## Background
A toy supplier needs a small radio-driven floor robot for a large toy company. Children of five and over drive it from a phone over Bluetooth. It should look like a crawler with a large, expressive head, play sounds and light its eyes. The customer reopens the supply terms every year, so every mould and every hand operation has to earn its place.

## Goals
- Build 100,000 a year.
- Drive at 0.3 m/s or more on hard indoor floors, and turn on the spot.
- Let the child nod the head at least 12 degrees each way and lean it forward at least 12 degrees. It must stay where it is put.
- Run for 2 hours on one set of AA cells, at 4.5 V and no more than 3 W while driving.
- Stay within 170 mm long, 120 mm wide and 165 mm high in every pose.
- Weigh no more than 450 g with cells.

## Constraints
- Cells are IEC LR6, up to 14.5 mm across and 50.5 mm long. They are changed from outside, and only with a tool. A reversed cell must do no harm.
- Any part a child can reach must take a 50 N push and the 70 N pull of ISO 8124-1 without coming loose or leaving a sharp edge.
- A wheel held still by a child or a chair leg must not overheat anything.
- Use is indoors, with household dust and no water.
- The maker is a toy moulder with a hand assembly line. Moulds with side actions are to be few. The line has screwdrivers, small presses and soldering irons, but no automatic assembly.

**Design reasoning**

**What the floor and the child ask**

I estimate the mass at 355 g with cells. I size loads at 400 g, or 3.9 N. With wheels 62 mm across, 0.3 m/s needs 92 rpm.

Turning on the spot is the hard drive case, because the front has to skid sideways. Put half the weight, 2 N, on hard front rollers 95 mm ahead of the axle, with a friction of 0.3. That resists with 57 N mm. The tyres are 87 mm apart, so each pushes with 0.66 N and needs 20 mN m.

Real rubber tracks would suit the crawler look, but at a friction of 0.8 and a mean lever of 74 mm they ask for 42 mN m per wheel. So the tracks are false: rigid pods with moulded tread, each hiding an acetal roller 16 mm across. The tread clears the floor by about 1.3 mm, which suits hard floors only.

**Two motors between two wheels**

One motor with steered wheels can't turn on the spot, so each rear wheel gets its own. A 130-size brushed motor gives 0.76 mN m at 6,400 rpm on 3 V. Three spur stages, 9:36, 10:36 and 10:40, make 57.6:1. At 70 per cent efficiency the wheel gets 0.76 × 57.6 × 0.7 = 31 mN m at 111 rpm, which is 0.36 m/s. A single-start worm would save stages, but a child who pushes the toy would then load teeth that can't turn back.

Placed end to end, the two motors and their gear trains take about 86 mm. Even at the full 120 mm width, two 18 mm tyres leave 84 mm before any chassis wall. So the motors lie crosswise, one ahead of the other, each reaching past the middle. Their centres are 22.9 mm apart and the cans 20.1 mm wide. The right drive is the left one turned half round, so both sides share covers, gears and axles.

The gears are acetal, module 0.5, and the two middle ones on each side turn on fixed 2 mm steel pins. The half axles are hardened 3 mm steel and run in the gearbox walls. A 70 N pull sideways on the tread acts 31 mm from the axle: 2,170 N mm on a section of 2.65 mm³ is 820 MPa, which is why they are hardened. The two axles meet 0.2 mm apart in the middle, so both wheels can be pressed on in one stroke, each axle backing the other.

The wheels are ABS with stretched TPE tyres. The tyre's bore is 2 per cent under the rim, and a bead closes behind the rim's inner edge.

The three cells lie flat side by side, centred 64 mm ahead of the axle. Their weight there helps to hold the nose down on starting.

**A head that gives before it breaks**

A servo in the neck would move the head by itself, but 50 N on the head, 61 mm above the pivot, is 3 N m through its gears. The brief only asks for a pose, so the child sets it by hand and moulded stops take the abuse.

The neck leans 15 degrees on a 3 mm steel pin, in two clicks. A 10.5 N spring presses a plunger into notches at a radius of 18 mm. With 40 degree flanks and a friction of 0.25 it lets go at 10.5 × tan 54° × 18 = 260 mN m. The head nods 15 degrees each way against a rubber pad pressed on the neck's ball. I aim for 130 mN m there, so that a press on the head's front edge nods it before the neck clicks.

The forward stop lies at most 14 mm from the pin, so the 50 N push becomes more than 200 N on the shell, and the 70 N pull more than 300 N. A cross rib under that edge, tied to the pin's seats, backs it. The neck is two halves cemented along the whole seam, so that its tongue bends as one beam.

**Moulds and bought parts**

At 100,000 a year, moulding suits every plastic piece. Body, chassis, pods and head are ABS, with walls mostly 1.5 to 1.8 mm. Gears, rollers and plunger are acetal, because they rub. Window edges lean 4 degrees where the mould halves shut on each other, which replaces most slides. Four moulds still need them: the body shell has three, for the flank slots and the neck pin's hole, the gearbox frame has two, for screw holes above and below, and each pod plate has one, for the screw holes in its tabs. Battery contacts are stamped brass, and the axles are cold-headed.

Motors, speaker, slide switch, dowels, screws and connectors are bought. The board carries an ESP32 Bluetooth module on its own boost converter, so that a starting motor doesn't reset it, with a dual motor driver and an audio amplifier. The slide switch only works the gates of power transistors, so a 0.5 A switch is enough.

**One way to plug it together**

Six leads reach the main board. Only the two motors share a connector there, and they share its pin-out too. The three-way sockets leave the middle pin open, so a wrong two-way plug closes no circuit. The eye lead runs through the hollow neck, gripped by a silicone sleeve, with a plug at each end and a loop in the nose.

The gearbox is built first: pins, motors, gears, axles, covers. The chassis takes contacts, switch and speaker, then the gearbox dropped in from above, the board and the pods. The head and neck go into the body shell, the neck pin is pushed in from the right flank, and the retainer traps it. The eye lead is plugged in while the top hangs over the chassis. Four screws from below close the body, then the wheels are pressed on, and the cells and their door go in last. For service the same four screws free the top, and the loop lets it lift 100 mm with the lead still plugged in.

**Check against the brief**

- Size: met, within 170 × 120 × 165 mm. It is 151 mm long, 142 mm high and just under 106 mm wide at rest. The length grows to about 154 mm with neck and head fully forward, and the height to about 147 mm with the head tipped back.
- Mass: met on my estimate of 355 g, and at the 400 g I use for loads, against 450 g; to be weighed.
- Speed: met by calculation, 0.36 m/s against 0.3.
- Turning on the spot: 31 mN m against 20. Each tyre carries about 1 N, so it needs a friction of about 0.7. Tyre grip is to be tested, and a softer TPE chosen if it slips; the controller holds such turns to 40 per cent speed.
- Pose: travel is met, at 15 degrees against 12 for each movement. Holding is to be tested. Over its tolerances the pad may give anything from 40 to 245 mN m, so some heads will feel loose and some nearly as stiff as the neck's detent. Near 245 a press on the head's front edge clicks the neck first, so the pad needs a spring behind it.
- Power: 4.5 V is met. I expect 0.6 A while driving, or 2.7 W against 3, to be measured with sound on. Two hours then take 5.4 Wh, or 1.5 Ah at a mean of about 1.2 V a cell, to be tested with ordinary cells. If either fails, the speed must come down.
- Cells: the bay takes the largest LR6 (14.8 mm pitch, 55 mm between contacts), and a captive screw means a tool is needed: met. For reversed cells there are recessed plus contacts and a blocking transistor pair; to be tested with one cell and with all three reversed.
- 50 N push and 70 N pull: to be tested everywhere. I watch the axles at 820 MPa, the neck's forward stop, estimated at 0.7 of yield, and the tyre's bead, estimated to hold 87 N at worst. The axles' hardening must be specified for a yield above their stress, and the stop worked out for the 70 N pull at the head's top.
- Held wheel: there is no slip clutch. The controller cuts a motor that draws over 0.6 A for half a second, so protection rests on electronics; to be tested. A jam just under 0.6 A isn't cut, so the motor's heat there must be worked out.
- Dust: the gearbox is covered but not sealed; to be tested.
- Volume, moulds and hand work: the processes suit 100,000 a year and the line's tools. Side actions are confined to four moulds. The handed pods and neck halves need moulds of their own, and mould count and assembly time are not costed, and must be before release.

Two more weak spots stay open. With all play taken up, the gears' contact ratio is down to an estimated 1.17, so noise and wear need a life test. The cemented neck can't be opened to replace the eye lead; the customer has yet to say whether a whole neck will do as the spare.

design.py (build123d, millimetres) builds the pieces and their assembly, and ends with product, the parts list, where each made piece names the folder of its shop programs. Its other words: bodies: what moves as one, the first standing still; joins: how the copies of a body hold; joints: a tree, each at 0 in the pose drawn; holds_by: the pair that keeps a setting, or hand, or load; stops: copies that meet at the end of a range; couples: gears, screws, belts and cables; followers: pushed along until they touch; rolls: how it runs on the floor; springs: their two ends; cables: drawn only; order: each copy with the way it comes from, and how far; show: about six seconds of the product at work; along: threaded on before the wire is fixed; yearly: how many are made in a year; spec: the ratings, loads, sizes and flows of such a product; turn: leaves its place by turning; drives: what moves each axis; tolerances: datums, sizes and fits that matter, by piece. Part 1 of 3:

FILE: design.py
"""K-01 toy rover: two driven rear wheels, two false track pods on hidden rollers, a posable neck and head."""

import math
from functools import cache

from build123d import *


# The nose points to -x, the left side is -y, and x = 0 is the rear axle.
# The body rides nose down. Its pieces are drawn level, with z = 0 on the seam between shell and chassis.
WHEEL_R = 31
RAKE = 4.5
AXLE_Z = -8
BODY = Pos(0, 0, WHEEL_R) * Rot(0, -RAKE, 0) * Pos(0, 0, -AXLE_Z)
DRAFT = 1
SHUT_OFF = 4  # the lean of a window's edges, where the mould's halves shut on each other
WALL, THIN = 1.8, 1.5  # body mouldings, small mouldings
COVE, ROOT = 0.8, 0.5  # radii of the inside corners between walls, and at the roots of bosses

# Thread-forming screws: diameter, length, head, head height, pilot, clearance hole, boss, well
SMALL = dict(d=2.2, length=6.5, head=4.2, high=1.83, pilot=1.75, hole=2.5, boss=4.6, well=4.8)
LARGE = dict(d=2.6, length=8, head=4.9, high=2.16, pilot=2.05, hole=2.9, boss=5.4, well=5.5)
PIN_D, PIN_SEAT, PIN_FREE = 2, 2.05, 2.15  # ISO 2338 dowel, the blind seats that trap it, the bore that runs on it
PEG_D, PEG_HIGH = 2.4, 2.5
PAD_D, PAD_TIP, PAD_T, PAD_LIP = 8, 6.7, 3, 0.9  # rubber friction pad, and the lip round its seat
HEAD_SQUEEZE = 0.5  # of the pad, of which the trunnions' play takes 0.1: about 130 mN m of friction, so that the head nods before the neck gives

# Body shell. A row: x, half-widths at rim, waist and shoulder, shoulder height, crown, shoulder radius, lean of the section
HULL = [
    (-106, 24, 21.5, 18.3, 34.5, 1.2, 1.2, 0.31),
    (-88, 24.5, 22, 19, 34.5, 1.2, 1.2, 0.2),
    (-66, 25, 22.7, 20, 34.5, 1.3, 1.2, 0.08),
    (-50, 25.5, 23.5, 21.2, 35, 1.5, 1.2, 0.03),
    (-43, 29.8, 26, 22.5, 36.7, 1.7, 1.2, 0.01),
    (-37, 36.5, 29.5, 24, 39.2, 1.9, 1.2, 0),
    (-30, 41, 34.5, 25.5, 42.5, 2.1, 1.3, 0),
    (-21, 43.5, 39.5, 26.8, 45.5, 2.3, 1.5, 0),
    (-11, 45, 43, 28, 46.7, 2.3, 1.8, -0.02),
    (0, 45.4, 44.3, 28.5, 46.2, 2.2, 2.4, -0.06),
    (12, 45.4, 44.3, 28.2, 44.2, 2, 3.2, -0.125),
    (24, 45.2, 44, 27.5, 40.8, 2, 4.5, -0.2),
    (31, 45, 43.7, 26.8, 37.6, 2, 5.3, -0.24),
    (37, 44.6, 43, 26, 32.5, 2, 6, -0.27),
]
PANEL = [  # the raised panel on the back
    (-78.5, 14, 13, 12, 36.3, 0.4, 0.5, 0),
    (-62, 14.3, 13.3, 12.3, 36.5, 0.4, 0.5, 0),
    (-50, 15, 14, 13, 37.1, 0.5, 0.5, 0),
    (-43, 15.7, 14.7, 13.7, 38.9, 0.5, 0.5, 0),
    (-37, 16.5, 15.5, 14.5, 41.6, 0.5, 0.5, 0),
    (-30, 17.3, 16.3, 15.3, 44.9, 0.6, 0.5, 0),
    (-21, 18.5, 17.5, 16.5, 48, 0.7, 0.5, 0),
    (-11, 20.7, 19.7, 18.7, 49.2, 0.8, 0.5, 0),
    (-2, 23.2, 22.2, 21.2, 48.4, 1.1, 0.5, 0),
    (7, 24.6, 23.6, 22.6, 45.9, 1.2, 0.5, 0),
    (16, 25, 24, 23, 42.1, 1.3, 0.5, 0),
    (22, 24.5, 23.5, 22.5, 37.5, 1.3, 0.5, 0),
]
NOSE_X, NOSE_LEAN, TAIL_X, TAIL_LEAN = HULL[0][0], HULL[0][7], HULL[-1][0], HULL[-1][7]
NOSE_R, TAIL_R = 5, 3.5
LEDGE_Z, LEDGE_DEPTH, BROW_BOW = 16, 8.5, 2  # the step in the nose, and the bow of the face above it
BROW_R, SPINE_BLEND, EDGE_R = 1.2, 1.5, 0.8  # blends: round that face, at the spine's foot, and on the side pads
NOSE_BULGE = [(14, -100.3, 20), (21, -98, 19), (28, -93.5, 17.5), (32, -89.5, 16)]  # z, front x, half-width
TAIL_BULGE = [(10, 37, 30), (18, 36.3, 27.5), (25, 34.3, 21.5), (29, 31, 14)]  # z, rear x, half-width
SPINE_NOSE, SPINE_R, SPINE_SLOPE = (-47, 37.7), 10.3, 9
SPINE_TAIL = (-15, -3, 48)  # x where the crest bends down, x and z of its end
SPINE_HALF = [(-60, 5.9), (-42, 6.6), (0, 10.2)]  # x, half-width at the top
ARCH_R, ARCH_Y, FENDER_R, FENDER_AHEAD, FENDER_BLEND = 33, 47, 35.5, 1, 4
VENTS = [(-1.2, 36.3), (7.5, 34.5), (17.2, 30)]  # three slots in each flank: x, z
VENT_LENGTH, VENT_WIDTH, VENT_DEPTH, VENT_LEAN = 11.5, 3, 0.8, 9
SIDE_PAD_X, SIDE_PAD_LENGTH, SIDE_PAD_HIGH, SIDE_PAD_Y = -88, 13, 8.5, 26.5
BADGE_X, BADGE_LENGTH, BADGE_WIDTH, BADGE_TOP, BADGE_PITCH = -70, 7, 17, 37.6, 4.8
TRIM_HALF, TRIM_TOP_HALF, TRIM_HIGH, TRIM_X = 35.5, 31.5, 11.5, 40.3
TRIM_BACK, TRIM_TAB_X, TRIM_TABS = TAIL_X - 3, TRIM_X - WALL - 0.3, (-12, 12)

# Wheels
TYRE_IN, TYRE_OUT, FACE_R, TREADS = 34.5, 52.5, 21.5, 60
RIM_R, TYRE_STRETCH, HUB_D = 28.5, 0.6, 6.6
RIM_IN, BEAD_R, BEAD_PLAY = 37.5, RIM_R - 2, 0.1  # the rim's inner edge, and the tyre's bead behind it

# Track pods, measured from the floor: x, z, radius of the front, rear and top corner
POD = [(-96.5, 16.2, 14), (-51, 11.7, 9.7), (-59.3, 36.3, 10.5)]
POD_IN, POD_OUT, POD_RIM, POD_SINK = 27, 43.5, 1.2, 0.5
BARS, BAR_LONG, BAR_HIGH, BAR_END = 22, 4.4, 0.4, 40.5
SPROCKET_Y, SPROCKET_DOME, NOTCHES = 44.2, 1, 12
ROLLER_X, ROLLER_R, ROLLER_Y, ROLLER_WIDE, ROLLER_PIN = -95, 8, 35, 6, 12
POD_SCREWS, POD_WELL = [(-88, 22), (-70, 20), (-54, 24)], 3.8
POD_TABS, TAB_WIDE, TAB_T, TAB_SCREW_Y = (-85, -58), 8, 2, 18.5
HOOK_X, HOOK_Z, HOOK_WIDE, HOOK_T, HOOK_OUT = -71.5, -21, 13, 2.5, 31.2  # on the chassis, below each pod's tabs

# Neck, drawn about its pivot
PIVOT = (-47, 32.5)
NECK_LENGTH, NECK_AIM, NECK_LEAN = 46, 9, 13
BALL = (-NECK_LENGTH * math.sin(math.radians(NECK_AIM)), NECK_LENGTH * math.cos(math.radians(NECK_AIM)))
NECK_FRONT, NECK_BACK, NECK_RIDGE, NECK_HALF, BALL_R, BALL_BLEND = 11, 7, 9, 6.3, 14.5, 1
DIMPLE, DIMPLE_LONG, DIMPLE_WIDE, DIMPLE_DEPTH = (-1.3, -21), 12.5, 8.5, 1.1
LUG_X, LUG_HALF = 10.5, 2.2
TONGUE_R, TONGUE_HALF, TONGUE_WALL, NECK_TRAVEL = 5, 4.2, 2.4, 15
TONGUE = [(0, 0, TONGUE_R), (3, 18, 1), (-10.5, 18, 1), (-9.2, 10.5, 1)]  # its corners: x, z, radius
NECK_PIN_D, NECK_PIN, SEAT_DEPTH = 3, 14, 1  # ISO 2338 dowel, and how far its seats reach below its middle
PIN_GUIDES, PIN_PORT, PIN_PORT_Y = (11, 15.5), 3.3, 17.4  # the pin's way in from the right flank: two saddles, the hole and its inner end
BRACE_X, BRACE_Z, BRACE_T, BRACE_HALF = -57.1, 30, 2, 6  # the cross rib under the neck's forward stop: its middle, lower edge, thickness and half-length
TIE_LONG, TIE_T = 7, 1.2  # the two ribs that tie it to the pin's seats
TRUNNION_D, TRUNNION_Y, HEAD_TRAVEL = 3.4, 16.4, 15
STOP_REACH, STOP_T, STOP_HALF = 16.2, 3, 3.5
NECK_PEGS, NECK_BOSS, NECK_BOSS_ANGLE, WINDOW_ANGLE = [(-7.7, -24), (4.2, -24)], 10.3, 55, 40
# The neck's detent: a spring presses a plunger into one of three notches in the tongue's tail with 10.5 N. It lets go at 260 mN m with a friction of 0.25
DETENT_R, DETENT_HALF, DETENT_SPARE = 18, 3, 6  # the tail's radius, half-thickness, and degrees of rim beyond the travel
DETENTS, DETENT_DEEP, DETENT_SLOPE, DETENT_GAP = 3, 0.7, 40, 0.3  # the gap lies between rim and plunger's cap
PLUNGER_LONG, PLUNGER_WIDE, PLUNGER_HIGH, PLUNGER_CAP, PLUNGER_PLAY, PLUNGER_LIFT = 9, 8.4, 8, 1.5, 0.2, 1
DETENT_WIRE, DETENT_COIL_D, DETENT_TURNS, DETENT_FREE, DETENT_FITTED = 0.7, 6, 6, 14, 10.2
PLUNGER_Z = PIVOT[1] - DETENT_R - DETENT_GAP
DETENT_SEAT_Z = PLUNGER_Z - PLUNGER_CAP - DETENT_FITTED
RETAINER_Z, RETAINER_T, RETAINER_GRIP, RETAINER_SCREWS = 25.3, 3, 2, [(-55.5, 9.5), (-38.5, -9.5)]
LEAD_CLIP = (-40.5, 10.4)  # holds the eye lead in the retainer's rim
SLEEVE, SLEEVE_Y, SLEEVE_D, SLEEVE_BORE, SLEEVE_LONG = (-1.75, -14.5), 1.3, 3.4, 1.7, 3  # anchors the eye lead in the neck

# Head, drawn about the middle of the neck's ball
HEAD_NOD = 0.7
HOOD_FRONT, HOOD_BEND, HOOD_MID, HOOD_R, HOOD_HALF, HOOD_EDGE = -33, 19, 15.7, 11.4, 28, 0.7
CROWN_FROM, CROWN_TO, CROWN_HALF, CROWN_STEP, CROWN_HIGH = -23.3, 10, 20, 1.4, 2.5
PLINTH_X, PLINTH_LONG, PLINTH_HALF, PLINTH_Z = 0.7, 30, 21, 1.7
COLLAR_R, COLLAR_Z = 17.8, -2.7
BARREL_FOOT, BARREL_EDGE, BARREL_TOP, GROOVES, GROOVE_PITCH, GROOVE_FIRST = 20, 24, 29, 19, 2.5, -27.7
BARREL_TABS, HEAD_SCREWS = (-22, 10), [(x, y) for x in (-19, 20.5) for y in (-15, 15)]
FACE_X, EYE_Y, EYE_D, EYE_POST, EYE_SCREW_Y = -31.5, 16, 13, 5.2, 6
BOARD_T, EYE_BOARD, EYE_SOCKET = 1.2, (42, 12), -3.5  # the socket stands on the board's back, mouth up

# Drive, drawn about the axle. Three spur stages, 9:36, 10:36 and 10:40, give 57.6:1
# The gears stand at their true centres, and the wheels' teeth are thinned for backlash: the contact ratio is still 1.17 with all play taken up.
MODULE, SHIFT, BACKLASH = 0.5, 0.3, 0.1
PINION, BIG, LITTLE, OUTPUT = 9, 36, 10, 40
PINION_WIDE, PINION_HUB, PINION_BORE, GEAR_BORE = 5, 5.4, 1.985, 2.1  # the pinion is a light press; the shaft's flat drives it
SHAFT_OUT, SHAFT_FLAT, SHAFT_FLAT_LONG = 10, 0.5, 3  # the motor's shaft: its reach, and its flat from the axis and along it
GATES = {"pinion": 1.9, "first": 5, "second": 1.55, "output": 5.5}  # the ring of three pin gates on each gear
GATE_D, GATE_SINK = 0.55, {"pinion": 0.3, "second": 0.6}  # a gate on a hub's end, and the depth of its notch
WEB_GATE_D, GATE_PAD = 1, 1.8  # a gate on a web, and its pad
RATIO = BIG / PINION * BIG / LITTLE * OUTPUT / LITTLE
STAGE_ANGLES = (175, 90, 85)  # axle to second gear, to first gear, to motor
MOTOR_ROUND, MOTOR_FLAT, MOTOR_LONG, MOTOR_FACE, CAN_EDGE = 20.1, 15.1, 25, 13.5, 0.5  # FA-130 can
TERMINAL_X, TERMINAL_T, TERMINAL_Z = 3.5, 0.4, 2.5 - MOTOR_LONG  # its terminals: from the middle, their thickness, and from the front face
DISC_D, DISC_T, DISC_LEG, DISC_BACK, DISC_UP = 5, 2.2, 0.5, 3, 10.1  # the capacitor across them, its legs, and its place behind them and over the shaft
BOX_HALF, BOX_LOW, BOX_TOP, FRAME_Y, COVER_Y = 24.4, -12.7, 34.5, 15, 29
GEAR_Y, GEAR_PITCH, GEAR_WIDE, END_PLAY = 15.7, 3.6, 3, 0.15  # first wheel's inner face, step to the next
OUTPUT_FACE = GEAR_Y + 2 * GEAR_PITCH + GEAR_WIDE + 0.5
GEAR_PIN, GEAR_PIN_Y = 20, 9.2
# The axles meet end to end, 0.2 apart, so that each backs the other when both wheels are pressed on at once
AXLE_D, AXLE_FROM, AXLE_LONG, AXLE_FREE = 3, 0.1, 48, 3.15
AXLE_TIGHT, GEAR_KNURL, WHEEL_KNURL = 2.98, 8, 10  # 12 MPa of lasting hoop stress in the wheel; the knurls, 3.08 across, cut their own grooves
TIGHT_BAND, AXLE_BAND = 0.035, 0.027  # plus or minus, on those bores and on the axle, so that every knurl bites
AXLE_COLLAR_D, AXLE_COLLAR_T = 4.8, 1  # stops the output gear, and bears on the cover when the wheel is pulled
AXLE_COLLAR_Y = COVER_Y - 2 - END_PLAY - AXLE_COLLAR_T
BOX_EARS, EAR_D = [(x, z) for x in (-26.8, 26.8) for z in (1, 21)], 5.2
BOX_FEET_X, BOX_FEET_Z, BOARD_POST_X, BOARD_Z = 20, -15, 15, 39.5
BOARD_X, MAIN_BOARD, BOARD_CORNER = -5, (50, 42), 2
BOARD_HOLES = [(s * BOARD_POST_X - BOARD_X, 0) for s in (-1, 1)]
# Side-entry connectors: pins, pitch, the socket's width and height, its reach behind and ahead of the pins, and where the plug ends
EH_2 = dict(pins=2, pitch=2.5, wide=7.5, high=4.2, back=1.5, mouth=6.7, out=7.7)  # JST S2B-EH and EHR-2
PH_2 = dict(pins=2, pitch=2, wide=5.9, high=4.8, back=1.35, mouth=6.25, out=8.2)  # JST S2B-PH-K and PHR-2
PH_3 = dict(PH_2, pins=3, wide=7.9)  # JST S3B-PH-K and PHR-3
PICO_2 = dict(pins=2, pitch=1.25, wide=4.25, high=3.5, back=1.05, mouth=4.45, out=5.45)  # Molex PicoBlade 53048-0210 and 51021-0200
PICO_3 = dict(PICO_2, pins=3, wide=5.5)  # Molex PicoBlade 53048-0310 and 51021-0300
# Sockets on the main board: x, y, the turn of the mouth from -y, and the connector. Only the two motors share one, with the same pin-out.
# A three-way socket leaves its middle pin open, so that a two-way plug pushed into it closes no circuit
SOCKETS = {"battery": (-14.6, -14.7, 0, EH_2), "right motor": (14, -14.5, 0, PH_2), "left motor": (6, -14.5, 0, PH_2), "speaker": (-16, 15.8, 180, PICO_2),
           "eyes": (-20.3, 6.6, -90, PICO_3), "switch": (-18.5, -1.2, -90, PH_3)}

# Chassis
FLOOR_Z, TUB_HALF, BILGE_R, HEEL_R, GUARD_DROP = -27, 33.2, 7, 13, 14
BODY_SCREWS = [(-98.8, -14.5, 0), (-98.8, 14.5, 0), (29.8, -24.5, 6), (29.8, 24.5, 6)]  # x, y, top of the tower
NOSE_NOTCH_Z = -13  # the wall ahead of the front wells ends here, 1.1 thick
CELL_D, CELL_LONG, CELL_PITCH, CELL_Z = 14.3, 50.3, 14.8, -16.7  # AA cell, IEC LR6
BAY_X, BAY_LONG, BAY_HALF, BAY_TOP = -64.25, 57, 22.3, -9.1
DOOR_SCREW, DOOR_EAR_Z, DOOR_EAR_END = (-29.5, 0), -21.6, -25.4  # the door's ribs stand as high as its ear
DOOR_RIB, DOOR_CRADLE = 1.4, 21  # the ribs' thickness, and how far the cells' cradles lie from the door's middle
DOOR_EAR_WIDE = CELL_PITCH + DOOR_RIB
DOOR_GATE_X, GATE_ROOM = -48, 0.7  # the gate on the door's right edge, and the room for a gate's stub
DOOR_TABS, DOOR_TAB_WIDE, DOOR_TAB_T, DOOR_TAB_REACH = (-6.8, 6.8), 6, 2, 4.6
BOLT_D, BOLT_LONG, INSERT_D, INSERT_LONG, KEEPER_D, KEEPER_T = 2.5, 6, 3.5, 4, 6, 0.5  # the door's captive screw
STRIP_T, CONTACT_WIDE, CONTACT_LOW, CONTACT_TOP, CONTACT_PLAY = 0.4, 11, -4.2, 7.4, 0.05
PIP_D, PIP_HIGH, TAG_WIDE, TAG_LONG, TAG_OFF = 1.6, 1.1, 3, 6, 2.2
LOCK_LONG, STRIP_BEND = 2.5, 0.4  # a lock tab's length on the bay's roof, and the inside radius of all bends
TOE_Z, TOE_LONG, TOE_ANGLE, TOE_GROOVE = -6.2, 1.2, 30, 0.65  # the ramp under each pip, and the groove that hides its end
SLOT_DEEP, LIP_HIGH, LIP_LAND, LIP_Z, LIP_RAMP = 0.7, 2.2, 1.2, CELL_Z - 2, 30  # the contacts' T-slots, and the lead-in of their lips
COIL_WIRE, COIL_D, COIL_TURNS, COIL_FREE = 0.45, 4.8, 4, 8.5  # presses 3 to 5 N on any IEC cell, 49.2 to 50.5 long
COIL_FITTED = BAY_LONG - 2 * (CONTACT_PLAY + STRIP_T) - PIP_HIGH - CELL_LONG
SWITCH, SWITCH_HOLES, SWITCH_TRAVEL = (-30.5, -19.5, -19.4), 15, 3  # slide switch SS12F15
SPEAKER_D, SPEAKER_HIGH, SPEAKER_Z, CLAMP_Y, CLAMP_BOW = 28, 4.8, -29.6, 17.6, 0.3


def step(point, length, angle):
    return point[0] + length * math.cos(math.radians(angle)), point[1] + length * math.sin(math.radians(angle))


def centres(a, b):
    return MODULE * (a + b) / 2


NECK_SCREW = step((0, 0), NECK_BOSS, NECK_BOSS_ANGLE)
SECOND = step((0, 0), centres(LITTLE, OUTPUT), STAGE_ANGLES[0])
FIRST = step(SECOND, centres(LITTLE, BIG), STAGE_ANGLES[1])
MOTOR = step(FIRST, centres(PINION, BIG), STAGE_ANGLES[2])


def level(z):
    return Plane.XY.offset(z)


def left(y):
    """The upright plane y to the left of the middle: it is sketched in x and z, and faces left."""
    return Plane.XZ.offset(y)


def across(x):
    return Plane.YZ.offset(x)


def posts(plane, spots, d, height, taper=DRAFT, mode=Mode.ADD):
    """Round posts or cored holes, d across on the plane. They narrow away from it by the taper; a negative height runs backward."""
    end = d / 2 - abs(height) * math.tan(math.radians(taper))
    with Locations(plane):
        with Locations(*[Pos(*spot) * Rot(180 * (height < 0), 0, 0) for spot in spots]):
            stand = (Align.CENTER, Align.CENTER, Align.MIN)
            Cone(d / 2, end, abs(height), align=stand, mode=mode) if taper else Cylinder(d / 2, abs(height), align=stand, mode=mode)


def holes(plane, spots, d, depth, lead=0.3):
    """Straight cored holes with a lead-in."""
    posts(plane, spots, d, depth, 0, Mode.SUBTRACT)
    if lead:
        posts(plane, spots, d + 2 * lead, math.copysign(1.2 * lead, depth), 45, Mode.SUBTRACT)


def pilots(plane, spots, d, depth):
    """Deep cored holes with a lead-in and half a degree of draft."""
    posts(plane, spots, d, depth, 0.5, Mode.SUBTRACT)
    posts(plane, spots, d + 0.6, math.copysign(0.36, depth), 45, Mode.SUBTRACT)


def blocks(plane, spots, long, wide, height, radius=0, taper=DRAFT, mode=Mode.ADD):
    """Drafted ribs, pads or pockets, sized on the plane like posts."""
    less = abs(height) * math.tan(math.radians(taper))
    for spot in spots:
        with BuildSketch(plane) as foot:
            with Locations(spot):
                RectangleRounded(long, wide, radius) if radius else Rectangle(long, wide)
        with BuildSketch(plane.offset(height)) as top:
            with Locations(spot):
                RectangleRounded(long - 2 * less, wide - 2 * less, max(radius - less, 0.2)) if radius else Rectangle(long - 2 * less, wide - 2 * less)
        loft([foot.sketch, top.sketch], ruled=True, mode=mode)


def outline(plane, points, radius=0):
    """A polygon on the plane, its corners rounded."""
    turn = sum(a[0] * b[1] - a[1] * b[0] for a, b in zip(points, [*points[1:], points[0]]))
    with BuildSketch(plane) as shape:
        Polygon(*(points if turn > 0 else points[::-1]), align=None)
        if radius:
            fillet(shape.vertices(), radius)
    return shape.sketch


def creases(solid):
    """The edges at which a solid's faces meet at an angle."""
    def kinked(edge):
        first, *others = [face.normal_at(edge @ 0.5) for face in solid.faces() if edge in face.edges()]
        return any(first.get_angle(other) > 20 for other in others)
    return solid.edges().filter_by(kinked)


def both_sides(points):
    """Half an outline (u, v) and its mirror image across v = 0."""
    return [*points, *[(u, -v) for u, v in reversed(points)]]


def belt(plane, circles, grow=0):
    """The outline of a belt round circles (x, y, radius) that are listed anticlockwise."""
    runs = []
    for (x0, y0, r0), (x1, y1, r1) in zip(circles, [*circles[1:], circles[0]]):
        out = math.degrees(math.atan2(y1 - y0, x1 - x0) - math.acos((r0 - r1) / math.hypot(x1 - x0, y1 - y0)))
        runs.append((step((x0, y0), r0 + grow, out), step((x1, y1), r1 + grow, out)))
    with BuildSketch(plane) as shape:
        with BuildLine():
            for (start, end), (after, _) in zip(runs, [*runs[1:], runs[0]]):
                run = Line(start, end)
                TangentArc(end, after, tangent=run % 1)
        make_face()
    return shape.sketch


def faired(rows, count):
    """Rows at even steps, on curves that pass through the given ones and never overshoot them."""
    rates = [[(v - u) / (b[0] - a[0]) for u, v in zip(a, b)] for a, b in zip(rows, rows[1:])]
    slopes = [rates[0], *([2 * p * q / (p + q) if p * q > 0 else 0 for p, q in zip(a, b)] for a, b in zip(rates, rates[1:])), rates[-1]]
    out = []
    for i in range(count):
        x = rows[0][0] + (rows[-1][0] - rows[0][0]) * i / (count - 1)
        k = max(j for j in range(len(rows) - 1) if rows[j][0] <= x)
        h = rows[k + 1][0] - rows[k][0]
        t = (x - rows[k][0]) / h
        out.append([(1 + 2 * t) * (1 - t) ** 2 * a + t * (1 - t) ** 2 * h * p + t * t * (3 - 2 * t) * b + t * t * (t - 1) * h * q
                    for a, b, p, q in zip(rows[k], rows[k + 1], slopes[k], slopes[k + 1])])
    return out


def section(x, rim, waist, shoulder, height, crown, radius, lean, base):
    """One frame of the body: a bowed flank, a rounded shoulder and a crowned roof."""
    place = lambda y, z: Vector(x + lean * z, y, z)
    foot, hip, corner, ridge = place(rim, base), place(waist, 0.7 * height), place(shoulder, height), place(0, height + 2 * crown)
    below, above = (corner + (p - corner).normalized() * radius for p in (hip, ridge))
    flip = lambda p: Vector(p.X, -p.Y, p.Z)
    curves = [(foot, hip, below), (below, corner, above), (above, ridge, flip(above)),
              (flip(above), flip(corner), flip(below)), (flip(below), flip(hip), flip(foot))]
    return Wire([*(Edge.make_bezier(*c) for c in curves), Edge.make_line(flip(foot), foot)])


def lofted(rows, wall, count, base):
    """A body through the rows, or the room that a wall leaves inside it."""
    rows = [list(row) for row in rows]
    rows[0][0] += wall * 1.05
    rows[-1][0] -= wall * 1.05
    rows, frames = faired(rows, count), []
    for k, (x, rim, waist, shoulder, height, crown, radius, lean) in enumerate(rows):
        a, b = rows[max(k - 1, 0)], rows[min(k + 1, count - 1)]
        thick = lambda i: wall * math.hypot(1, (b[i] - a[i]) / (b[0] - a[0]))
        frames.append(section(x, rim - thick(1), waist - 1.05 * thick(2), shoulder - 0.8 * thick(3), height - 0.95 * thick(4), crown, radius, lean, base))
    return Solid.make_loft(frames)


def bulge(rows, root, radius, wall):
    """A pad on the nose or the tail, lofted upward; root is the x at which it ends inside the body."""
    frames = []
    for k, (z, x, half) in enumerate(rows):
        face = x - math.copysign(wall * (1 + 0.05 * k), x - root)
        lift = -wall if k == len(rows) - 1 else 0
        with BuildSketch(level(z + lift)) as frame:
            with Locations(((face + root) / 2, 0)):
                RectangleRounded(abs(face - root), 2 * (half - wall * 1.1), radius - wall / 2)
        frames.append(frame.sketch)
    return loft(frames, mode=Mode.PRIVATE)


@cache
def hull(wall=0):
    with BuildPart() as body:
        add(lofted(HULL, wall, 32, -1 if wall else 0))
        tail = body.faces().filter_by(lambda f: f.normal_at().X > 0.9).sort_by(Axis.X)[-1]
        fillet(tail.edges().filter_by(lambda e: e.center().Z > 1), TAIL_R - wall)
        # The step in the nose
        brow = Plane((NOSE_X + LEDGE_DEPTH + wall * 1.05, 0, 0), x_dir=(1, 0, -NOSE_LEAN), z_dir=(NOSE_LEAN, 0, 1))
        with BuildSketch(brow):
            with BuildLine():
                ThreePointArc((0.7 * BROW_BOW, -26), (-BROW_BOW, 0), (0.7 * BROW_BOW, 26))
                Polyline((0.7 * BROW_BOW, 26), (-20, 26), (-20, -26), (0.7 * BROW_BOW, -26))
            make_face()
        notch = extrude(amount=45, dir=brow.z_dir, mode=Mode.PRIVATE)
        add(notch.split(level(LEDGE_Z - wall), keep=Keep.TOP), mode=Mode.SUBTRACT)
        corners = body.edges().filter_by(lambda e: 3 < e.center().Z < LEDGE_Z - 4 and e.center().X < NOSE_X + 6)
        fillet(corners, NOSE_R - wall)
        if not wall:
            bow = body.faces().filter_by(GeomType.CYLINDER).sort_by(SortBy.AREA)[-1]
            fillet(bow.edges().filter_by(lambda e: e.center().Z > LEDGE_Z + 1), BROW_R)
    return body.part


def spine(wall):
    """The ridge on the back that carries the neck."""
    radius = SPINE_R - wall
    crest = step(SPINE_NOSE, radius, 90 + SPINE_SLOPE)
    bend = (SPINE_TAIL[0], crest[1] + (SPINE_TAIL[0] - crest[0]) * math.tan(math.radians(SPINE_SLOPE)))
    end = (SPINE_TAIL[1] - wall, SPINE_TAIL[2] - wall)
    front = step(SPINE_NOSE, radius, 175)
    with BuildPart() as ridge:
        with BuildSketch(left(0)):
            with BuildLine():
                RadiusArc(front, crest, radius)
                top = Line(crest, bend)
                TangentArc(bend, end, tangent=top % 1)
                Polyline(end, (end[0] + 2, 30), (front[0] - 0.7, 30), front)
            make_face()
        extrude(amount=15, both=True)
        plans = []
        for z, more in ((29, 1.3), (55, -0.3)):
            with BuildSketch(level(z)) as plan:
                with BuildLine():
                    flank = [(x, half + more - wall) for x, half in SPINE_HALF]
                    ThreePointArc(*flank)
                    ThreePointArc(*[(x, -y) for x, y in flank])
                    for x, y in (flank[0], flank[-1]):
                        Line((x, y), (x, -y))
                make_face()
            plans.append(plan.sketch)
        loft(plans, ruled=True, mode=Mode.INTERSECT)
        if not wall:
            fillet(ridge.edges().filter_by(lambda e: abs(e.center().Y) > 3 and e.center().Z > 42), 0.6)
    return ridge.part


def fenders():
    with BuildPart() as flares:
        with BuildSketch(Plane((-FENDER_AHEAD, 0, AXLE_Z))):
            with BuildLine():
                lip = Line((FENDER_R + 2, 30), (FENDER_R, ARCH_Y - 3))
                TangentArc(lip @ 1, (FENDER_R - 1, ARCH_Y), tangent=lip % 1)
                Polyline((FENDER_R - 1, ARCH_Y), (25, ARCH_Y + 0.5), (25, 30), lip @ 0)
            make_face()
        revolve(axis=Axis((-FENDER_AHEAD, 0, AXLE_Z), (0, 1, 0)))
        split(bisect_by=Plane.XY)
        mirror(about=Plane.XZ)
    return flares.part


def arches(reach=60):
    with BuildPart() as cuts:
        posts(left(TUB_HALF - 0.7), [(0, AXLE_Z)], 2 * ARCH_R, reach - TUB_HALF, 0)
        mirror(about=Plane.XZ)
    return cuts.part


def trim_outline(x, less=0):
    """The tail trim seen from behind; the shell has a notch of this shape."""
    return outline(across(x), [(-TRIM_HALF + less, 0), (TRIM_HALF - less, 0), (TRIM_TOP_HALF - less, TRIM_HIGH - less), (-TRIM_TOP_HALF + less, TRIM_HIGH - less)])


@cache
def skin():
    """The outside of the body shell, as one solid."""
    with BuildPart() as body:
        add(hull())
        add(fenders())
        roots = body.edges().filter_by(GeomType.BSPLINE).filter_by(lambda e: e.center().Z > 22 and abs(e.center().Y) > 40 and e.length > 60)
        fillet(roots, FENDER_BLEND)
        with BuildPart() as back:
            add(lofted(PANEL, 0, 24, 25))
            add(spine(0))
            fillet(back.edges().filter_by(lambda e: 3 < abs(e.center().Y) < 11 and e.length > 50), SPINE_BLEND)
        add(bulge(NOSE_BULGE, -76, 5, 0))
        add(bulge(TAIL_BULGE, 18, 2.5, 0))
        # The pads that cover the pods' front tabs
        with BuildPart() as pads:
            with BuildSketch(left(0)):
                with Locations((SIDE_PAD_X, 0)):
                    Trapezoid(SIDE_PAD_LENGTH + 1, 2 * SIDE_PAD_HIGH, 86)
                fillet(vertices().group_by(Axis.Y)[-1], 2.5)
            extrude(amount=30, both=True)
            flanks = outline(across(0), [(-SIDE_PAD_Y, 0), (SIDE_PAD_Y, 0), (SIDE_PAD_Y - 0.6, 10), (0.6 - SIDE_PAD_Y, 10)])
            extrude(flanks, 110, both=True, mode=Mode.INTERSECT)
            fillet(pads.edges().filter_by(lambda e: abs(e.center().Y) > 20 and e.center().Z > 1), EDGE_R)
        blocks(level(BADGE_TOP), [(BADGE_X, 0)], BADGE_LENGTH - 1, BADGE_WIDTH - 1, -2, 0.6, -30)
        posts(level(BADGE_TOP), [(BADGE_X, k * BADGE_PITCH) for k in (-1, 0, 1)], 3.6, -0.6, 30, Mode.SUBTRACT)
        # Three slots in each flank
        with BuildSketch(left(29)):
            with Locations(*VENTS):
                SlotOverall(VENT_LENGTH, VENT_WIDTH, rotation=90 + VENT_LEAN)
        slots = extrude(amount=15, mode=Mode.PRIVATE) - Pos(0, 0.8 * VENT_DEPTH, -0.6 * VENT_DEPTH) * hull()
        add([slots, slots.mirror(Plane.XZ)], mode=Mode.SUBTRACT)
    return body.part


def neck_slot():
    """The opening in the spine for the neck's tongue and its lug. The tongue lands flat on its sloped front end, the lug on its rear end."""
    x, z, radius = TONGUE[-1]
    facing = math.degrees(math.atan2(z, x) + math.acos((TONGUE_R - radius) / math.hypot(x, z))) + NECK_TRAVEL
    (u, w), (du, dw) = step(PIVOT, TONGUE_R + 0.03, facing), step((0, 0), 1, facing)
    with BuildPart() as slot:
        blocks(level(33), [(PIVOT[0] - 3, 0)], 17, 2 * TONGUE_HALF + 0.4, 22, 0, -0.5)
        split(bisect_by=Plane((u, 0, w), z_dir=(du, 0, dw)), keep=Keep.BOTTOM)
        blocks(level(45), [(PIVOT[0] + LUG_X - 4, 0)], 8.04, 2 * LUG_HALF + 0.6, 10, 0, -0.5)
    return slot.part


def make_body_shell():
    with BuildPart() as room:
        add(hull(WALL))
        add(lofted(PANEL[:-2], WALL, 20, 24))
        add(spine(WALL))
        add(bulge([(-1, *NOSE_BULGE[0][1:]), *NOSE_BULGE[1:]], -74, 5, WALL))
        add(bulge([(-1, TAIL_BULGE[0][1] + 0.3, TAIL_BULGE[0][2] + 1.5), *TAIL_BULGE[1:]], 16, 2.5, WALL))
        extrude(trim_outline(TAIL_X - 8), 12)
        # Bosses for the chassis screws and the neck retainer, and two ribs that seat the neck pin
        for x, y, top in BODY_SCREWS:
            posts(level(top), [(x, y)], LARGE["boss"], 32, -0.5, Mode.SUBTRACT)
        posts(level(RETAINER_Z), RETAINER_SCREWS, SMALL["boss"], 22, -0.5, Mode.SUBTRACT)
        blocks(level(PIVOT[1] - SEAT_DEPTH), [(PIVOT[0], s * (TONGUE_HALF + 1.65)) for s in (-1, 1)], 11, 2.4, 16, 0, -0.5, Mode.SUBTRACT)
        blocks(level(PIVOT[1] - SEAT_DEPTH), [(PIVOT[0], y) for y in PIN_GUIDES], 6, 1.1, 8, 0, -0.5, Mode.SUBTRACT)
        # A cross rib backs the deck's edge, on which the neck lands when it leans forward, and is tied to the pin's seats
        blocks(level(BRACE_Z), [(BRACE_X, 0)], BRACE_T, 2 * BRACE_HALF, 6, 0, -0.5, Mode.SUBTRACT)
        ties = [(BRACE_X + (TIE_LONG - BRACE_T) / 2, s * (BRACE_HALF - TIE_T / 2)) for s in (-1, 1)]
        blocks(level(BRACE_Z), ties, TIE_LONG, TIE_T, 17, 0, -0.5, Mode.SUBTRACT)
    with BuildPart() as shell:
        add(skin())
        add(room.part, mode=Mode.SUBTRACT)
        add(arches(), mode=Mode.SUBTRACT)
        add(neck_slot(), mode=Mode.SUBTRACT)
        with BuildSketch(left(NECK_PIN / 2 + 1)):
            with Locations((PIVOT[0], PIVOT[1] - 1)):
                SlotCenterToCenter(2, NECK_PIN_D + 0.05, rotation=90)
        extrude(amount=-NECK_PIN / 2 - 2 - PIN_GUIDES[-1], mode=Mode.SUBTRACT)
        # The neck pin is pushed straight in through the right flank, and the retainer then stops its ends
        holes(left(-24), [PIVOT], PIN_PORT, 24 - PIN_PORT_Y, 1.8)
        for x, y, top in BODY_SCREWS:
            pilots(level(top), [(x, y)], LARGE["pilot"], 13)
        for spot, depth in zip(RETAINER_SCREWS, (10, 14)):
            pilots(level(RETAINER_Z), [spot], SMALL["pilot"], depth)
    return shell.part


def neck_plane(y):
    """A side plane of the neck: its origin is the ball's middle, and it leans with the neck."""
    return Plane(left(y) * Pos(*BALL) * Rot(0, 0, NECK_LEAN))


def head_plane(y):
    """A side plane of the neck that is level with the head."""
    return Plane(left(y) * Pos(*BALL) * Rot(0, 0, HEAD_NOD - RAKE))


def detent_vee():
    """The V of a notch and of the plunger's nose; its foot lies on the plunger's cap."""
    high = DETENT_DEEP + DETENT_GAP
    half = high / math.tan(math.radians(DETENT_SLOPE))
    return [(-half, 0), (half, 0), (0, high)]


def sleeve_place():
    """The lead's sleeve lies along the neck, a little inside its left half."""
    return neck_plane(SLEEVE_Y) * Pos(*SLEEVE) * Rot(90, 0, 0) * Pos(0, 0, -SLEEVE_LONG / 2)


def lead_windows():
    """Where the eye leads enter the tongue and leave the ball."""
    with BuildPart() as windows:
        blocks(left(0), [(4.5, 6.5)], 5, 5, 2.1, 1)
        blocks(Plane(head_plane(0) * Rot(0, 0, WINDOW_ANGLE)), [(0, BALL_R - 1)], 4.2, 6, 2.1, 1)
    return windows.part


def ball_boss(d):
    """The boss for the screw that closes the ball, joined fully to its wall."""
    with BuildPart() as boss:
        blocks(Plane(head_plane(0) * Rot(0, 0, NECK_BOSS_ANGLE)), [(NECK_BOSS + 5 - d / 2, 0)], 10, d, BALL_R, d / 2 - 0.1, -0.5)
        with Locations(head_plane(0)):
            Sphere(BALL_R - 0.5, mode=Mode.INTERSECT)
    return boss.part


@cache
def neck_half():
    """What the two halves of the neck have in common, on the left side."""
    shaft = Plane(neck_plane(0) * Rot(90, 0, 0))
    nose = (SPINE_NOSE[0] - PIVOT[0], SPINE_NOSE[1] - PIVOT[1])
    crest = step(nose, SPINE_R + 0.03, 90 + SPINE_SLOPE)
    with BuildPart() as half:
        with BuildSketch(shaft):
            Polygon((-NECK_FRONT - 0.15, 0), (NECK_RIDGE + 0.1, 0), (NECK_RIDGE, LUG_HALF + 0.2), (NECK_BACK, NECK_HALF), (-NECK_FRONT, NECK_HALF), align=None)
            fillet(vertices().group_by(Axis.Y)[-1], 0.7)
        extrude(amount=34.5)
        # The foot sits on the nose of the spine
        with BuildSketch(left(0)):
            with BuildLine():
                RadiusArc(step(nose, SPINE_R + 0.25, 185), crest, SPINE_R + 0.1)
                Polyline(crest, step(crest, 20, SPINE_SLOPE), (19, 0), (-10, 0), step(nose, SPINE_R + 0.25, 185))
            make_face()
        extrude(amount=NECK_HALF + 1, taper=-0.5, mode=Mode.SUBTRACT)
        # Tongue, which turns on the neck pin
        extrude(belt(left(0), TONGUE), TONGUE_HALF, taper=DRAFT)
        # Its tail is a sector, with the detent's notches in its rim
        rim = [step((0, 0), DETENT_R, angle - 90) for angle in (-NECK_TRAVEL - DETENT_SPARE, -NECK_TRAVEL / 2, DETENT_SPARE)]
        with BuildSketch(left(0)):
            with BuildLine():
                ThreePointArc(*rim)
                Polyline(rim[-1], (TONGUE_R - 1, 0), (1 - TONGUE_R, 0), rim[0])
            make_face()
            with PolarLocations(DETENT_R + DETENT_GAP, DETENTS, -90, -NECK_TRAVEL, endpoint=True):
                Polygon(*detent_vee(), rotation=90, align=None, mode=Mode.SUBTRACT)
        extrude(amount=DETENT_HALF)
        # The lug behind the foot lies in the spine's notch
        extrude(outline(left(0), [(3, 14.9), (LUG_X, 15.5), (LUG_X, 17.9), (3, 18.6)]), LUG_HALF, taper=DRAFT)
        with Locations(head_plane(0)):
            Sphere(BALL_R, arc_size1=0, align=None)
        ball = half.faces().filter_by(GeomType.SPHERE).sort_by(SortBy.AREA)[-1]
        fillet(ball.edges().filter_by(lambda e: e.center().Y < -0.1 and e.center().Z < BALL[1] - 5), BALL_BLEND)
        # Trunnion, and two stops that land on the rim of the head's socket
        posts(head_plane(BALL_R - 2), [(0, 0)], TRUNNION_D, TRUNNION_Y - BALL_R + 2, 0)
        for way in (-1, 1):
            with BuildSketch(Plane(head_plane(0) * Rot(0, 0, way * HEAD_TRAVEL))):
                with Locations((way * (STOP_REACH - 3), PLINTH_Z + THIN + STOP_T / 2)):
                    Rectangle(6, STOP_T)
            extrude(amount=STOP_HALF, taper=0.5)
        # Dimple
        dish = (DIMPLE_WIDE**2 / 4 + DIMPLE_DEPTH**2) / (2 * DIMPLE_DEPTH)
        middle = Plane(neck_plane(NECK_HALF + dish - DIMPLE_DEPTH) * Pos(*DIMPLE))
        with BuildSketch(middle):
            SlotCenterToCenter(DIMPLE_LONG - DIMPLE_WIDE, 2 * dish, rotation=90)
            split(bisect_by=Plane.YZ)
        dimple = revolve(axis=Axis(middle.origin, middle.y_dir), mode=Mode.PRIVATE)
        add(dimple, mode=Mode.SUBTRACT)
        # The way for the eye leads, through ball, shaft and tongue
        with Locations(head_plane(0)):
            Sphere(BALL_R - WALL, arc_size1=0, align=None, mode=Mode.SUBTRACT)
        with BuildPart(mode=Mode.SUBTRACT):
            blocks(neck_plane(0), [((NECK_BACK - NECK_FRONT + 0.5) / 2, -17.5)], NECK_FRONT + NECK_BACK - 2.5, 19, NECK_HALF - 2.2, 1)
            extrude(belt(left(0), [(1.3, 6.3, 2), (1.5, 21, 1), (-9.3, 19, 1), (-6.5, 12.5, 1)]), TONGUE_HALF - TONGUE_WALL, taper=DRAFT)
            posts(neck_plane(0), NECK_PEGS, 2 * PEG_D, NECK_HALF, -DRAFT, Mode.SUBTRACT)
            blocks(neck_plane(0), [SLEEVE], NECK_FRONT + NECK_BACK, 1.2, NECK_HALF, 0, -0.5, Mode.SUBTRACT)
        add(lead_windows(), mode=Mode.SUBTRACT)
        holes(left(TONGUE_HALF), [(0, 0)], NECK_PIN_D + 0.15, -TONGUE_HALF)
    return half.part


def make_neck_left():
    with BuildPart() as neck:
        add(neck_half())
        posts(neck_plane(0), NECK_PEGS, PEG_D, -PEG_HIGH, 0)
        add(ball_boss(SMALL["boss"] - 0.2))
        holes(head_plane(0), [NECK_SCREW], SMALL["pilot"], 7.5)
        # A fork in the cross rib holds the lead's sleeve while the neck lies open; the right half's rib then squeezes it
        with BuildSketch(Plane(sleeve_place())):
            with Locations((0, -SLEEVE_Y)):
                SlotCenterToCenter(2 * SLEEVE_Y, SLEEVE_D - 0.3, rotation=90)
        extrude(amount=SLEEVE_LONG, mode=Mode.SUBTRACT)
    return neck.part


def make_neck_right():
    with BuildPart() as neck:
        add(neck_half())
        add(ball_boss(SMALL["well"] + 2.4))
        holes(neck_plane(0), NECK_PEGS, PEG_D + 0.15, PEG_HIGH + 0.4)
        holes(head_plane(0), [NECK_SCREW], SMALL["hole"], THIN, 0)
        posts(head_plane(THIN), [NECK_SCREW], SMALL["well"], BALL_R, -0.5, Mode.SUBTRACT)
        mirror(about=Plane.XZ, mode=Mode.REPLACE)
    return neck.part


def make_neck_retainer():
    """Closes the seats of the neck pin and stops its ends. The tongue's tail swings in its well, over the pocket for plunger and spring."""
    under, saddle, end = RETAINER_Z - RETAINER_T, PIVOT[1] - SEAT_DEPTH - 0.1, NECK_PIN / 2 + 0.3
    middle, long, wide = [(PIVOT[0], 0)], PLUNGER_LONG + PLUNGER_PLAY, PLUNGER_WIDE + PLUNGER_PLAY
    well = 2 * DETENT_R * math.sin(math.radians(NECK_TRAVEL + DETENT_SPARE)) + 1.5
    well_z, pocket_z = PLUNGER_Z - 0.5, PLUNGER_Z - PLUNGER_HIGH - PLUNGER_LIFT
    with BuildPart() as retainer:
        (x0, y0), (x1, y1) = RETAINER_SCREWS
        blocks(level(under), [((x0 + x1) / 2, 0)], x1 - x0 + 7.4, y0 - y1 + 7.4, RETAINER_T, 3.7)
        blocks(level(saddle), [(PIVOT[0], s * (TONGUE_HALF + 2.6)) for s in (-1, 1)], 3.2, 4, RETAINER_Z - saddle, 0, -DRAFT)
        posts(left(-end), [PIVOT], NECK_PIN_D + 0.05, 2 * end, 0, Mode.SUBTRACT)
        blocks(level(saddle), [(PIVOT[0], s * (end + 0.75)) for s in (-1, 1)], 3.2, 1.5, SEAT_DEPTH + 0.6)
        blocks(level(well_z - WALL), middle, well + 2 * THIN, wide + 2 * THIN + 0.2, under - well_z + WALL, 2, -0.5)
        blocks(level(pocket_z - WALL), middle, long + 2 * THIN, wide + 2 * THIN, well_z - pocket_z, 2, -0.5)
        posts(level(DETENT_SEAT_Z - WALL), middle, DETENT_COIL_D + 0.4 + 2 * THIN, pocket_z - DETENT_SEAT_Z, -0.5)
        blocks(level(well_z), middle, well, wide + 0.2, RETAINER_Z - well_z, 0.6, -0.5, Mode.SUBTRACT)
        blocks(level(pocket_z), middle, long - 0.1, wide - 0.1, well_z - pocket_z, 0.6, -0.5, Mode.SUBTRACT)
        posts(level(DETENT_SEAT_Z), middle, DETENT_COIL_D + 0.4, pocket_z - DETENT_SEAT_Z, -0.5, Mode.SUBTRACT)
        # A keyhole in the rim takes the eye lead
        holes(level(under), [LEAD_CLIP], 2.6, RETAINER_T, 0)
        blocks(level(under), [(LEAD_CLIP[0], LEAD_CLIP[1] + 2)], 1.2, 4, RETAINER_T, 0, 0, Mode.SUBTRACT)
        holes(level(under), RETAINER_SCREWS, SMALL["well"], RETAINER_T - RETAINER_GRIP, 0)
        holes(level(under), RETAINER_SCREWS, SMALL["hole"], RETAINER_T, 0)
    return retainer.part


def make_detent_plunger():
    """A cap over the neck's spring, with a round-tipped nose that clicks into the tail's notches."""
    with BuildPart() as plunger:
        with BuildSketch(left(0)):
            Polygon(*detent_vee(), align=None)
            fillet(vertices().sort_by(Axis.Y)[-1], 0.5)
        extrude(amount=DETENT_HALF + 0.5, both=True)
        blocks(level(-PLUNGER_HIGH), [(0, 0)], PLUNGER_LONG, PLUNGER_WIDE, PLUNGER_HIGH, 2.5, 0.5)
        pilots(level(-PLUNGER_HIGH), [(0, 0)], DETENT_COIL_D + 0.4, PLUNGER_HIGH - PLUNGER_CAP)
    return plunger.part


def hood(way):
    """The upper (1) or lower (-1) half of the U-shaped hood, with the grooves that trap the barrels and the face."""
    inner = HOOD_R - THIN
    with BuildPart() as half:
        with BuildSketch(left(0)):
            for radius, mode in ((HOOD_R, Mode.ADD), (inner, Mode.SUBTRACT)):
                with Locations((HOOD_BEND - 40, HOOD_MID)):
                    SlotCenterToCenter(80, 2 * radius, mode=mode)
        extrude(amount=HOOD_HALF + 1, both=True)
        blocks(level(HOOD_MID), [(HOOD_FRONT + 34.8, 0)], 70, 2 * HOOD_HALF + 0.4, way * (HOOD_R + 1), 0.8, mode=Mode.INTERSECT)
        outside = lambda p: math.hypot(max(p.X - HOOD_BEND, 0), p.Z - HOOD_MID) > HOOD_R - 0.1
        rim = half.edges().filter_by(lambda e: outside(e.center()) and (abs(e.center().Y) > HOOD_HALF - 2 or e.center().X < HOOD_FRONT + 1))
        fillet(rim, HOOD_EDGE)
        floor = level(HOOD_MID + way * (inner - 0.5))
        blocks(floor, [(x, s * (BARREL_FOOT + 0.6)) for x in BARREL_TABS for s in (-1, 1)], 8.4, 1.5, way * 1.05, 0, 0, Mode.SUBTRACT)
        blocks(floor, [(FACE_X + THIN / 2, 0)], THIN + 0.25, 24.4, way * 1.05, 0, 0, Mode.SUBTRACT)
    return half.part

def crown(wall):
    """The raised panel on the head."""
    top = HOOD_MID + HOOD_R - wall
    with BuildPart() as panel:
        with BuildSketch(left(0)):
            with BuildLine():
                arc = ThreePointArc((CROWN_FROM - 1, top + CROWN_STEP - 0.15), (-10, top + CROWN_HIGH), (CROWN_TO + 2, top - 0.5))
                Polyline(arc @ 1, (CROWN_TO + 2, top - 0.8), (CROWN_FROM - 1, top - 0.8), arc @ 0)
            make_face()
        extrude(amount=CROWN_HALF + 2, both=True)
        long = CROWN_TO + 6 - CROWN_FROM
        blocks(level(top - 1), [(CROWN_FROM + long / 2, 0)], long - 2 * wall + 0.4, 2 * (CROWN_HALF - wall) + 0.4, 5, 1.5, 6, Mode.INTERSECT)
        if not wall:
            fillet(panel.edges().filter_by(lambda e: e.center().Z > top + 1.4), 0.6)
    return panel.part


def make_hood_top():
    ceiling = HOOD_MID + HOOD_R - THIN
    pad_seat = BALL_R - HEAD_SQUEEZE + PAD_T
    with BuildPart() as top:
        add(hood(1))
        add(crown(0))
        add(crown(THIN), mode=Mode.SUBTRACT)
        # Screw bosses, the friction pad's post and two blades that close the trunnion seats
        with BuildPart():
            posts(level(HOOD_MID), HEAD_SCREWS[:2], SMALL["boss"], HOOD_R + 1.4, -0.5)
            posts(level(HOOD_MID), HEAD_SCREWS[2:], SMALL["boss"], HOOD_R - 1, -0.5)
            posts(level(pad_seat - PAD_LIP), [(0, 0)], PAD_D + 2.2, ceiling + 3.35 - pad_seat, -0.5)
            blocks(level(TRUNNION_D / 2 + 0.1), [(0, s * (TRUNNION_Y - 0.75)) for s in (-1, 1)], TRUNNION_D - 0.2, WALL, ceiling + 1, 0, -0.5)
        holes(level(pad_seat), [(0, 0)], PAD_D + 0.2, -PAD_LIP, 0)
        posts(level(pad_seat), [step((0, 0), 2.65, 45 + 90 * k) for k in range(4)], 2.7, ceiling + 1.3 - pad_seat, 0.5, Mode.SUBTRACT)
        pilots(level(HOOD_MID), HEAD_SCREWS, SMALL["pilot"], HOOD_R - THIN - 0.3)
    return top.part


def make_hood_bottom():
    under = HOOD_MID - HOOD_R
    rim = PLINTH_Z + THIN
    with BuildPart() as bottom:
        add(hood(-1))
        # Plinth and socket collar
        blocks(level(under), [(PLINTH_X, 0)], PLINTH_LONG, 2 * PLINTH_HALF, PLINTH_Z - under, 1.5, 5)
        posts(level(COLLAR_Z), [(0, 0)], 2 * COLLAR_R, under - COLLAR_Z + 0.2, -3)
        fillet(bottom.edges().group_by(Axis.Z)[0], 0.8)
        # The socket's bore, its rim, and the seats for the trunnions
        posts(level(rim), [(0, 0)], 2 * STOP_REACH + 1.5, 4, -3, Mode.SUBTRACT)
        posts(level(COLLAR_Z), [(0, 0)], 2 * BALL_R + 0.6, 7, -DRAFT, Mode.SUBTRACT)
        with BuildSketch(left(0)):
            Circle(TRUNNION_D / 2 + 0.1)
            Polygon((-TRUNNION_D / 2 - 0.1, 0), (TRUNNION_D / 2 + 0.1, 0), (TRUNNION_D / 2 + 0.2, 4), (-TRUNNION_D / 2 - 0.2, 4), align=None)
        extrude(amount=TRUNNION_Y + 0.3, both=True, mode=Mode.SUBTRACT)
        # Screw wells
        posts(level(HOOD_MID), HEAD_SCREWS, SMALL["well"] + 2.4, 1 - HOOD_R, -0.5)
        posts(level(HOOD_MID - THIN), HEAD_SCREWS, SMALL["well"], -HOOD_R, -0.5, Mode.SUBTRACT)
        holes(level(HOOD_MID), HEAD_SCREWS, SMALL["hole"], -THIN, 0)
    return bottom.part


BARREL_HALF = HOOD_R - THIN - 0.1
BARREL_R = ((BARREL_HALF - 0.1) ** 2 + (BARREL_TOP - BARREL_EDGE) ** 2) / (2 * (BARREL_TOP - BARREL_EDGE))


def barrel_section(plane, wall, foot):
    """Half of a barrel's section: a skirt and an arc."""
    half, radius = BARREL_HALF - 0.1 - wall, BARREL_R - wall
    edge = BARREL_TOP - BARREL_R + math.sqrt(radius**2 - half**2)
    flare = (edge - foot) * math.tan(math.radians(SHUT_OFF)) if wall else 0.1
    with BuildSketch(plane) as shape:
        with BuildLine():
            Polyline((0, BARREL_TOP - wall), (0, foot), (half + flare, foot), (half, edge))
            RadiusArc((half, edge), (0, BARREL_TOP - wall), -radius)
        make_face()
    return shape.sketch


def make_barrel():
    """The ribbed side of the head; z points outward."""
    with BuildPart() as barrel:
        for wall, foot, mode in ((0, BARREL_FOOT, Mode.ADD), (THIN + 0.2, BARREL_FOOT - 0.5, Mode.SUBTRACT)):
            with BuildPart(mode=mode):
                half = barrel_section(across(HOOD_BEND), wall, foot)
                extrude(half, HOOD_BEND - HOOD_FRONT, dir=(-1, 0, 0))
                mirror(about=Plane.XZ)
                revolve(half, Axis((HOOD_BEND, 0, 0), (0, 0, -1)), 180)
        split(bisect_by=Plane((HOOD_FRONT + 0.3, 0, BARREL_FOOT), z_dir=(1, 0, -0.02)))
        with Locations(*[Pos(GROOVE_FIRST + k * GROOVE_PITCH, 0, BARREL_TOP - BARREL_R) * Rot(0, 90, 0) for k in range(GROOVES)]):
            Torus(BARREL_R + 0.2, 0.75, mode=Mode.SUBTRACT)
        # A pocket inside clears the face plate's gate
        blocks(level(BARREL_TOP - THIN - 1), [(FACE_X + THIN - 0.45, 0)], 1.9, 3.2, 0.7 + GATE_ROOM, mode=Mode.SUBTRACT)
        # Tabs for the hood's grooves
        blocks(level(BARREL_FOOT), [(x, s * BARREL_HALF) for x in BARREL_TABS for s in (-1, 1)], 8, 1.1, 1.2, 0, 0)
    return barrel.part


def make_face_plate():
    """Closes the front of the head and carries the eyes; z points forward from its front face."""
    inner = BARREL_R - THIN - 0.35
    with BuildPart() as face:
        with BuildSketch():
            Rectangle(2 * BARREL_EDGE - 4, 2 * BARREL_HALF - 3.9)
            with Locations(*[(s * (BARREL_TOP - BARREL_R), 0) for s in (-1, 1)]):
                Circle(inner)
            Rectangle(80, 2 * BARREL_HALF - 3.9, mode=Mode.INTERSECT)
            Rectangle(2 * BARREL_FOOT - 0.3, 2 * BARREL_HALF)
            Rectangle(24, 2 * BARREL_HALF + 1.1)
        extrude(amount=-THIN)
        eyes = [(-EYE_Y, 0), (EYE_Y, 0)]
        posts(Plane.XY, eyes, EYE_D + 3, 1.4, 10)
        holes(level(-THIN), eyes, EYE_D + 0.15, THIN + 1.4)
        screws = [(-EYE_SCREW_Y, 0), (EYE_SCREW_Y, 0)]
        posts(level(-THIN - EYE_POST), screws, SMALL["boss"] - 0.2, EYE_POST, -0.5)
        holes(level(-THIN - EYE_POST), screws, SMALL["pilot"], EYE_POST + 0.6)
    return face.part


def make_eye_lens():
    """A clear dome that goes into the face from behind; its skirt stands on the eye board."""
    radius, foot = EYE_D / 2, 0.1 - EYE_POST
    with BuildPart() as lens:
        with BuildSketch(Plane.XZ):
            with BuildLine():
                Polyline((0, 2.6), (0, 4))
                TangentArc((0, 4), (radius - 0.2, 2.4), tangent=(1, 0))
                Polyline((radius - 0.2, 2.4), (radius, 2), (radius, 0), (radius + 0.9, 0), (radius + 1, foot), (radius - 0.1, foot),
                         (radius - 0.2, -1.1), (radius - 1.2, -1.1), (radius - 1.3, 1.4))
                TangentArc((0, 2.6), (radius - 1.3, 1.4), tangent=(1, 0))
            make_face()
        revolve(axis=Axis.Z)
    return lens.part


def make_eye_board():
    """The bare board for two LEDs, their resistors and the lead's socket."""
    with BuildPart() as board:
        with BuildSketch():
            RectangleRounded(*EYE_BOARD, BOARD_CORNER)
            with Locations((-EYE_SCREW_Y, 0), (EYE_SCREW_Y, 0)):
                Circle(SMALL["hole"] / 2, mode=Mode.SUBTRACT)
        extrude(amount=BOARD_T)
    return board.part


def make_wheel():
    """A dished disc with the tyre's seat; z points outward from the robot's middle."""
    seat = TYRE_OUT - 2.8
    with BuildPart() as wheel:
        with BuildSketch(Plane.XZ):
            with BuildLine():
                TangentArc((0, TYRE_OUT + 0.3), (FACE_R - 0.3, TYRE_OUT - 0.2), tangent=(1, 0))
                Polyline((FACE_R - 0.3, TYRE_OUT - 0.2), (FACE_R - 0.05, TYRE_OUT - 0.5), (FACE_R, seat), (RIM_R - 4, seat))
                RadiusArc((RIM_R - 4, seat), (RIM_R - 0.15, seat - 3.8), 3.9)
                Polyline((RIM_R - 0.15, seat - 3.8), (RIM_R, RIM_IN), (RIM_R - 1.5, RIM_IN), (RIM_R - 1.8, seat - 3.8))
                RadiusArc((RIM_R - 1.8, seat - 3.8), (RIM_R - 4, seat - 1.6), -2.25)
                Polyline((RIM_R - 4, seat - 1.6), (FACE_R - 1.6, seat - 1.6), (FACE_R - 1.8, TYRE_OUT - 1.9), (0, TYRE_OUT - 1.5), (0, TYRE_OUT + 0.3))
            make_face()
        revolve(axis=Axis.Z)
        # Hub and six ribs, which run down it over the whole knurl; the axle's end stops on a step
        posts(level(TYRE_IN - 0.5), [(0, 0)], HUB_D, 17.5, -0.75)
        knurl = AXLE_FROM + AXLE_LONG - WHEEL_KNURL
        with BuildPart():
            for k in range(6):
                blocks(Plane(level(knurl - 1) * Rot(0, 0, 60 * k)), [(11.8, 0)], 17.6, 0.9, seat + 2.5 - knurl, 0, -0.5)
            revolve(outline(Plane.XZ, [(6.6, knurl - 1), (FACE_R, knurl - 1), (FACE_R, seat - 6), (7.5, seat - 6)]), Axis.Z, mode=Mode.SUBTRACT)
        posts(level(knurl), [(0, 0)], AXLE_TIGHT, TYRE_IN - 0.5 - knurl, -DRAFT, Mode.SUBTRACT)
        posts(level(TYRE_IN - 0.5), [(0, 0)], AXLE_FREE + 0.6, 0.4, 45, Mode.SUBTRACT)
        holes(level(knurl), [(0, 0)], AXLE_TIGHT, WHEEL_KNURL, 0)
        posts(level(AXLE_FROM + AXLE_LONG), [(0, 0)], 2, 2.5, mode=Mode.SUBTRACT)
    return wheel.part


def make_tyre():
    seat, bore, bead = TYRE_OUT - 2.8, RIM_R - TYRE_STRETCH, RIM_IN - BEAD_PLAY
    middle = (TYRE_IN + TYRE_OUT) / 2
    with BuildPart() as tyre:
        with BuildSketch(Plane.XZ):
            with BuildLine():
                Polyline((FACE_R + 0.05, TYRE_OUT - 0.5), (FACE_R + 0.05, seat), (RIM_R - 4, seat))
                RadiusArc((RIM_R - 4, seat), (bore - 0.05, seat - 3.8), 3.9)
                # The bore is 2 per cent under the rim, and a bead with a lead-in closes behind it
                Polyline((bore - 0.05, seat - 3.8), (bore + 0.05, bead), (BEAD_R, bead), (BEAD_R, TYRE_IN + 0.7), (BEAD_R + 0.7, TYRE_IN), (WHEEL_R - 3, TYRE_IN))
                RadiusArc((WHEEL_R - 3, TYRE_IN), (WHEEL_R - 0.2, TYRE_IN + 2.8), -2.9)
                Line((WHEEL_R - 0.2, TYRE_IN + 2.8), (WHEEL_R, middle))
                tread = Line((WHEEL_R, middle), (WHEEL_R - 0.1, TYRE_OUT - 6))
                wall = TangentArc(tread @ 1, (WHEEL_R - 6.2, TYRE_OUT), tangent=tread % 1)
                TangentArc(wall @ 1, (FACE_R + 0.05, TYRE_OUT - 0.5), tangent=wall % 1)
            make_face()
        revolve(axis=Axis.Z)
        # Fine grooves run from the middle of the tread over both shoulders
        with BuildSketch(Plane.XZ):
            with BuildLine():
                Polyline((WHEEL_R - 0.9, TYRE_IN), (WHEEL_R - 0.5, middle - 1), (WHEEL_R + 1, middle - 1), (WHEEL_R + 1, TYRE_IN), close=True)
            make_face()
            with BuildLine():
                Polyline((WHEEL_R - 2.3, TYRE_OUT - 1), (WHEEL_R + 1, TYRE_OUT - 1), (WHEEL_R + 1, middle + 1), (WHEEL_R - 0.5, middle + 1), (WHEEL_R - 0.7, TYRE_OUT - 6))
                RadiusArc((WHEEL_R - 0.7, TYRE_OUT - 6), (WHEEL_R - 2.3, TYRE_OUT - 2.2), -5.5)
                Line((WHEEL_R - 2.3, TYRE_OUT - 2.2), (WHEEL_R - 2.3, TYRE_OUT - 1))
            make_face()
        cutter = extrude(amount=0.4, both=True, mode=Mode.PRIVATE)
        with PolarLocations(0, TREADS):
            add(cutter, mode=Mode.SUBTRACT)
    return tyre.part


def pod_plane(y):
    """A side plane of the left pod, sketched in x and the height over the floor."""
    return Plane(BODY.inverse() * left(y).location)


POD_FLARE = (POD_OUT - POD_IN) * math.tan(math.radians(DRAFT))
ROLLER = (ROLLER_X, ROLLER_R)


def roller_window():
    with BuildPart() as window:
        blocks(pod_plane(POD_IN - 1), [(ROLLER_X, 3)], 2 * ROLLER_R + 2.8, 10, ROLLER_Y + ROLLER_WIDE / 2 + 1.6 - POD_IN, 0, SHUT_OFF)
    return window.part
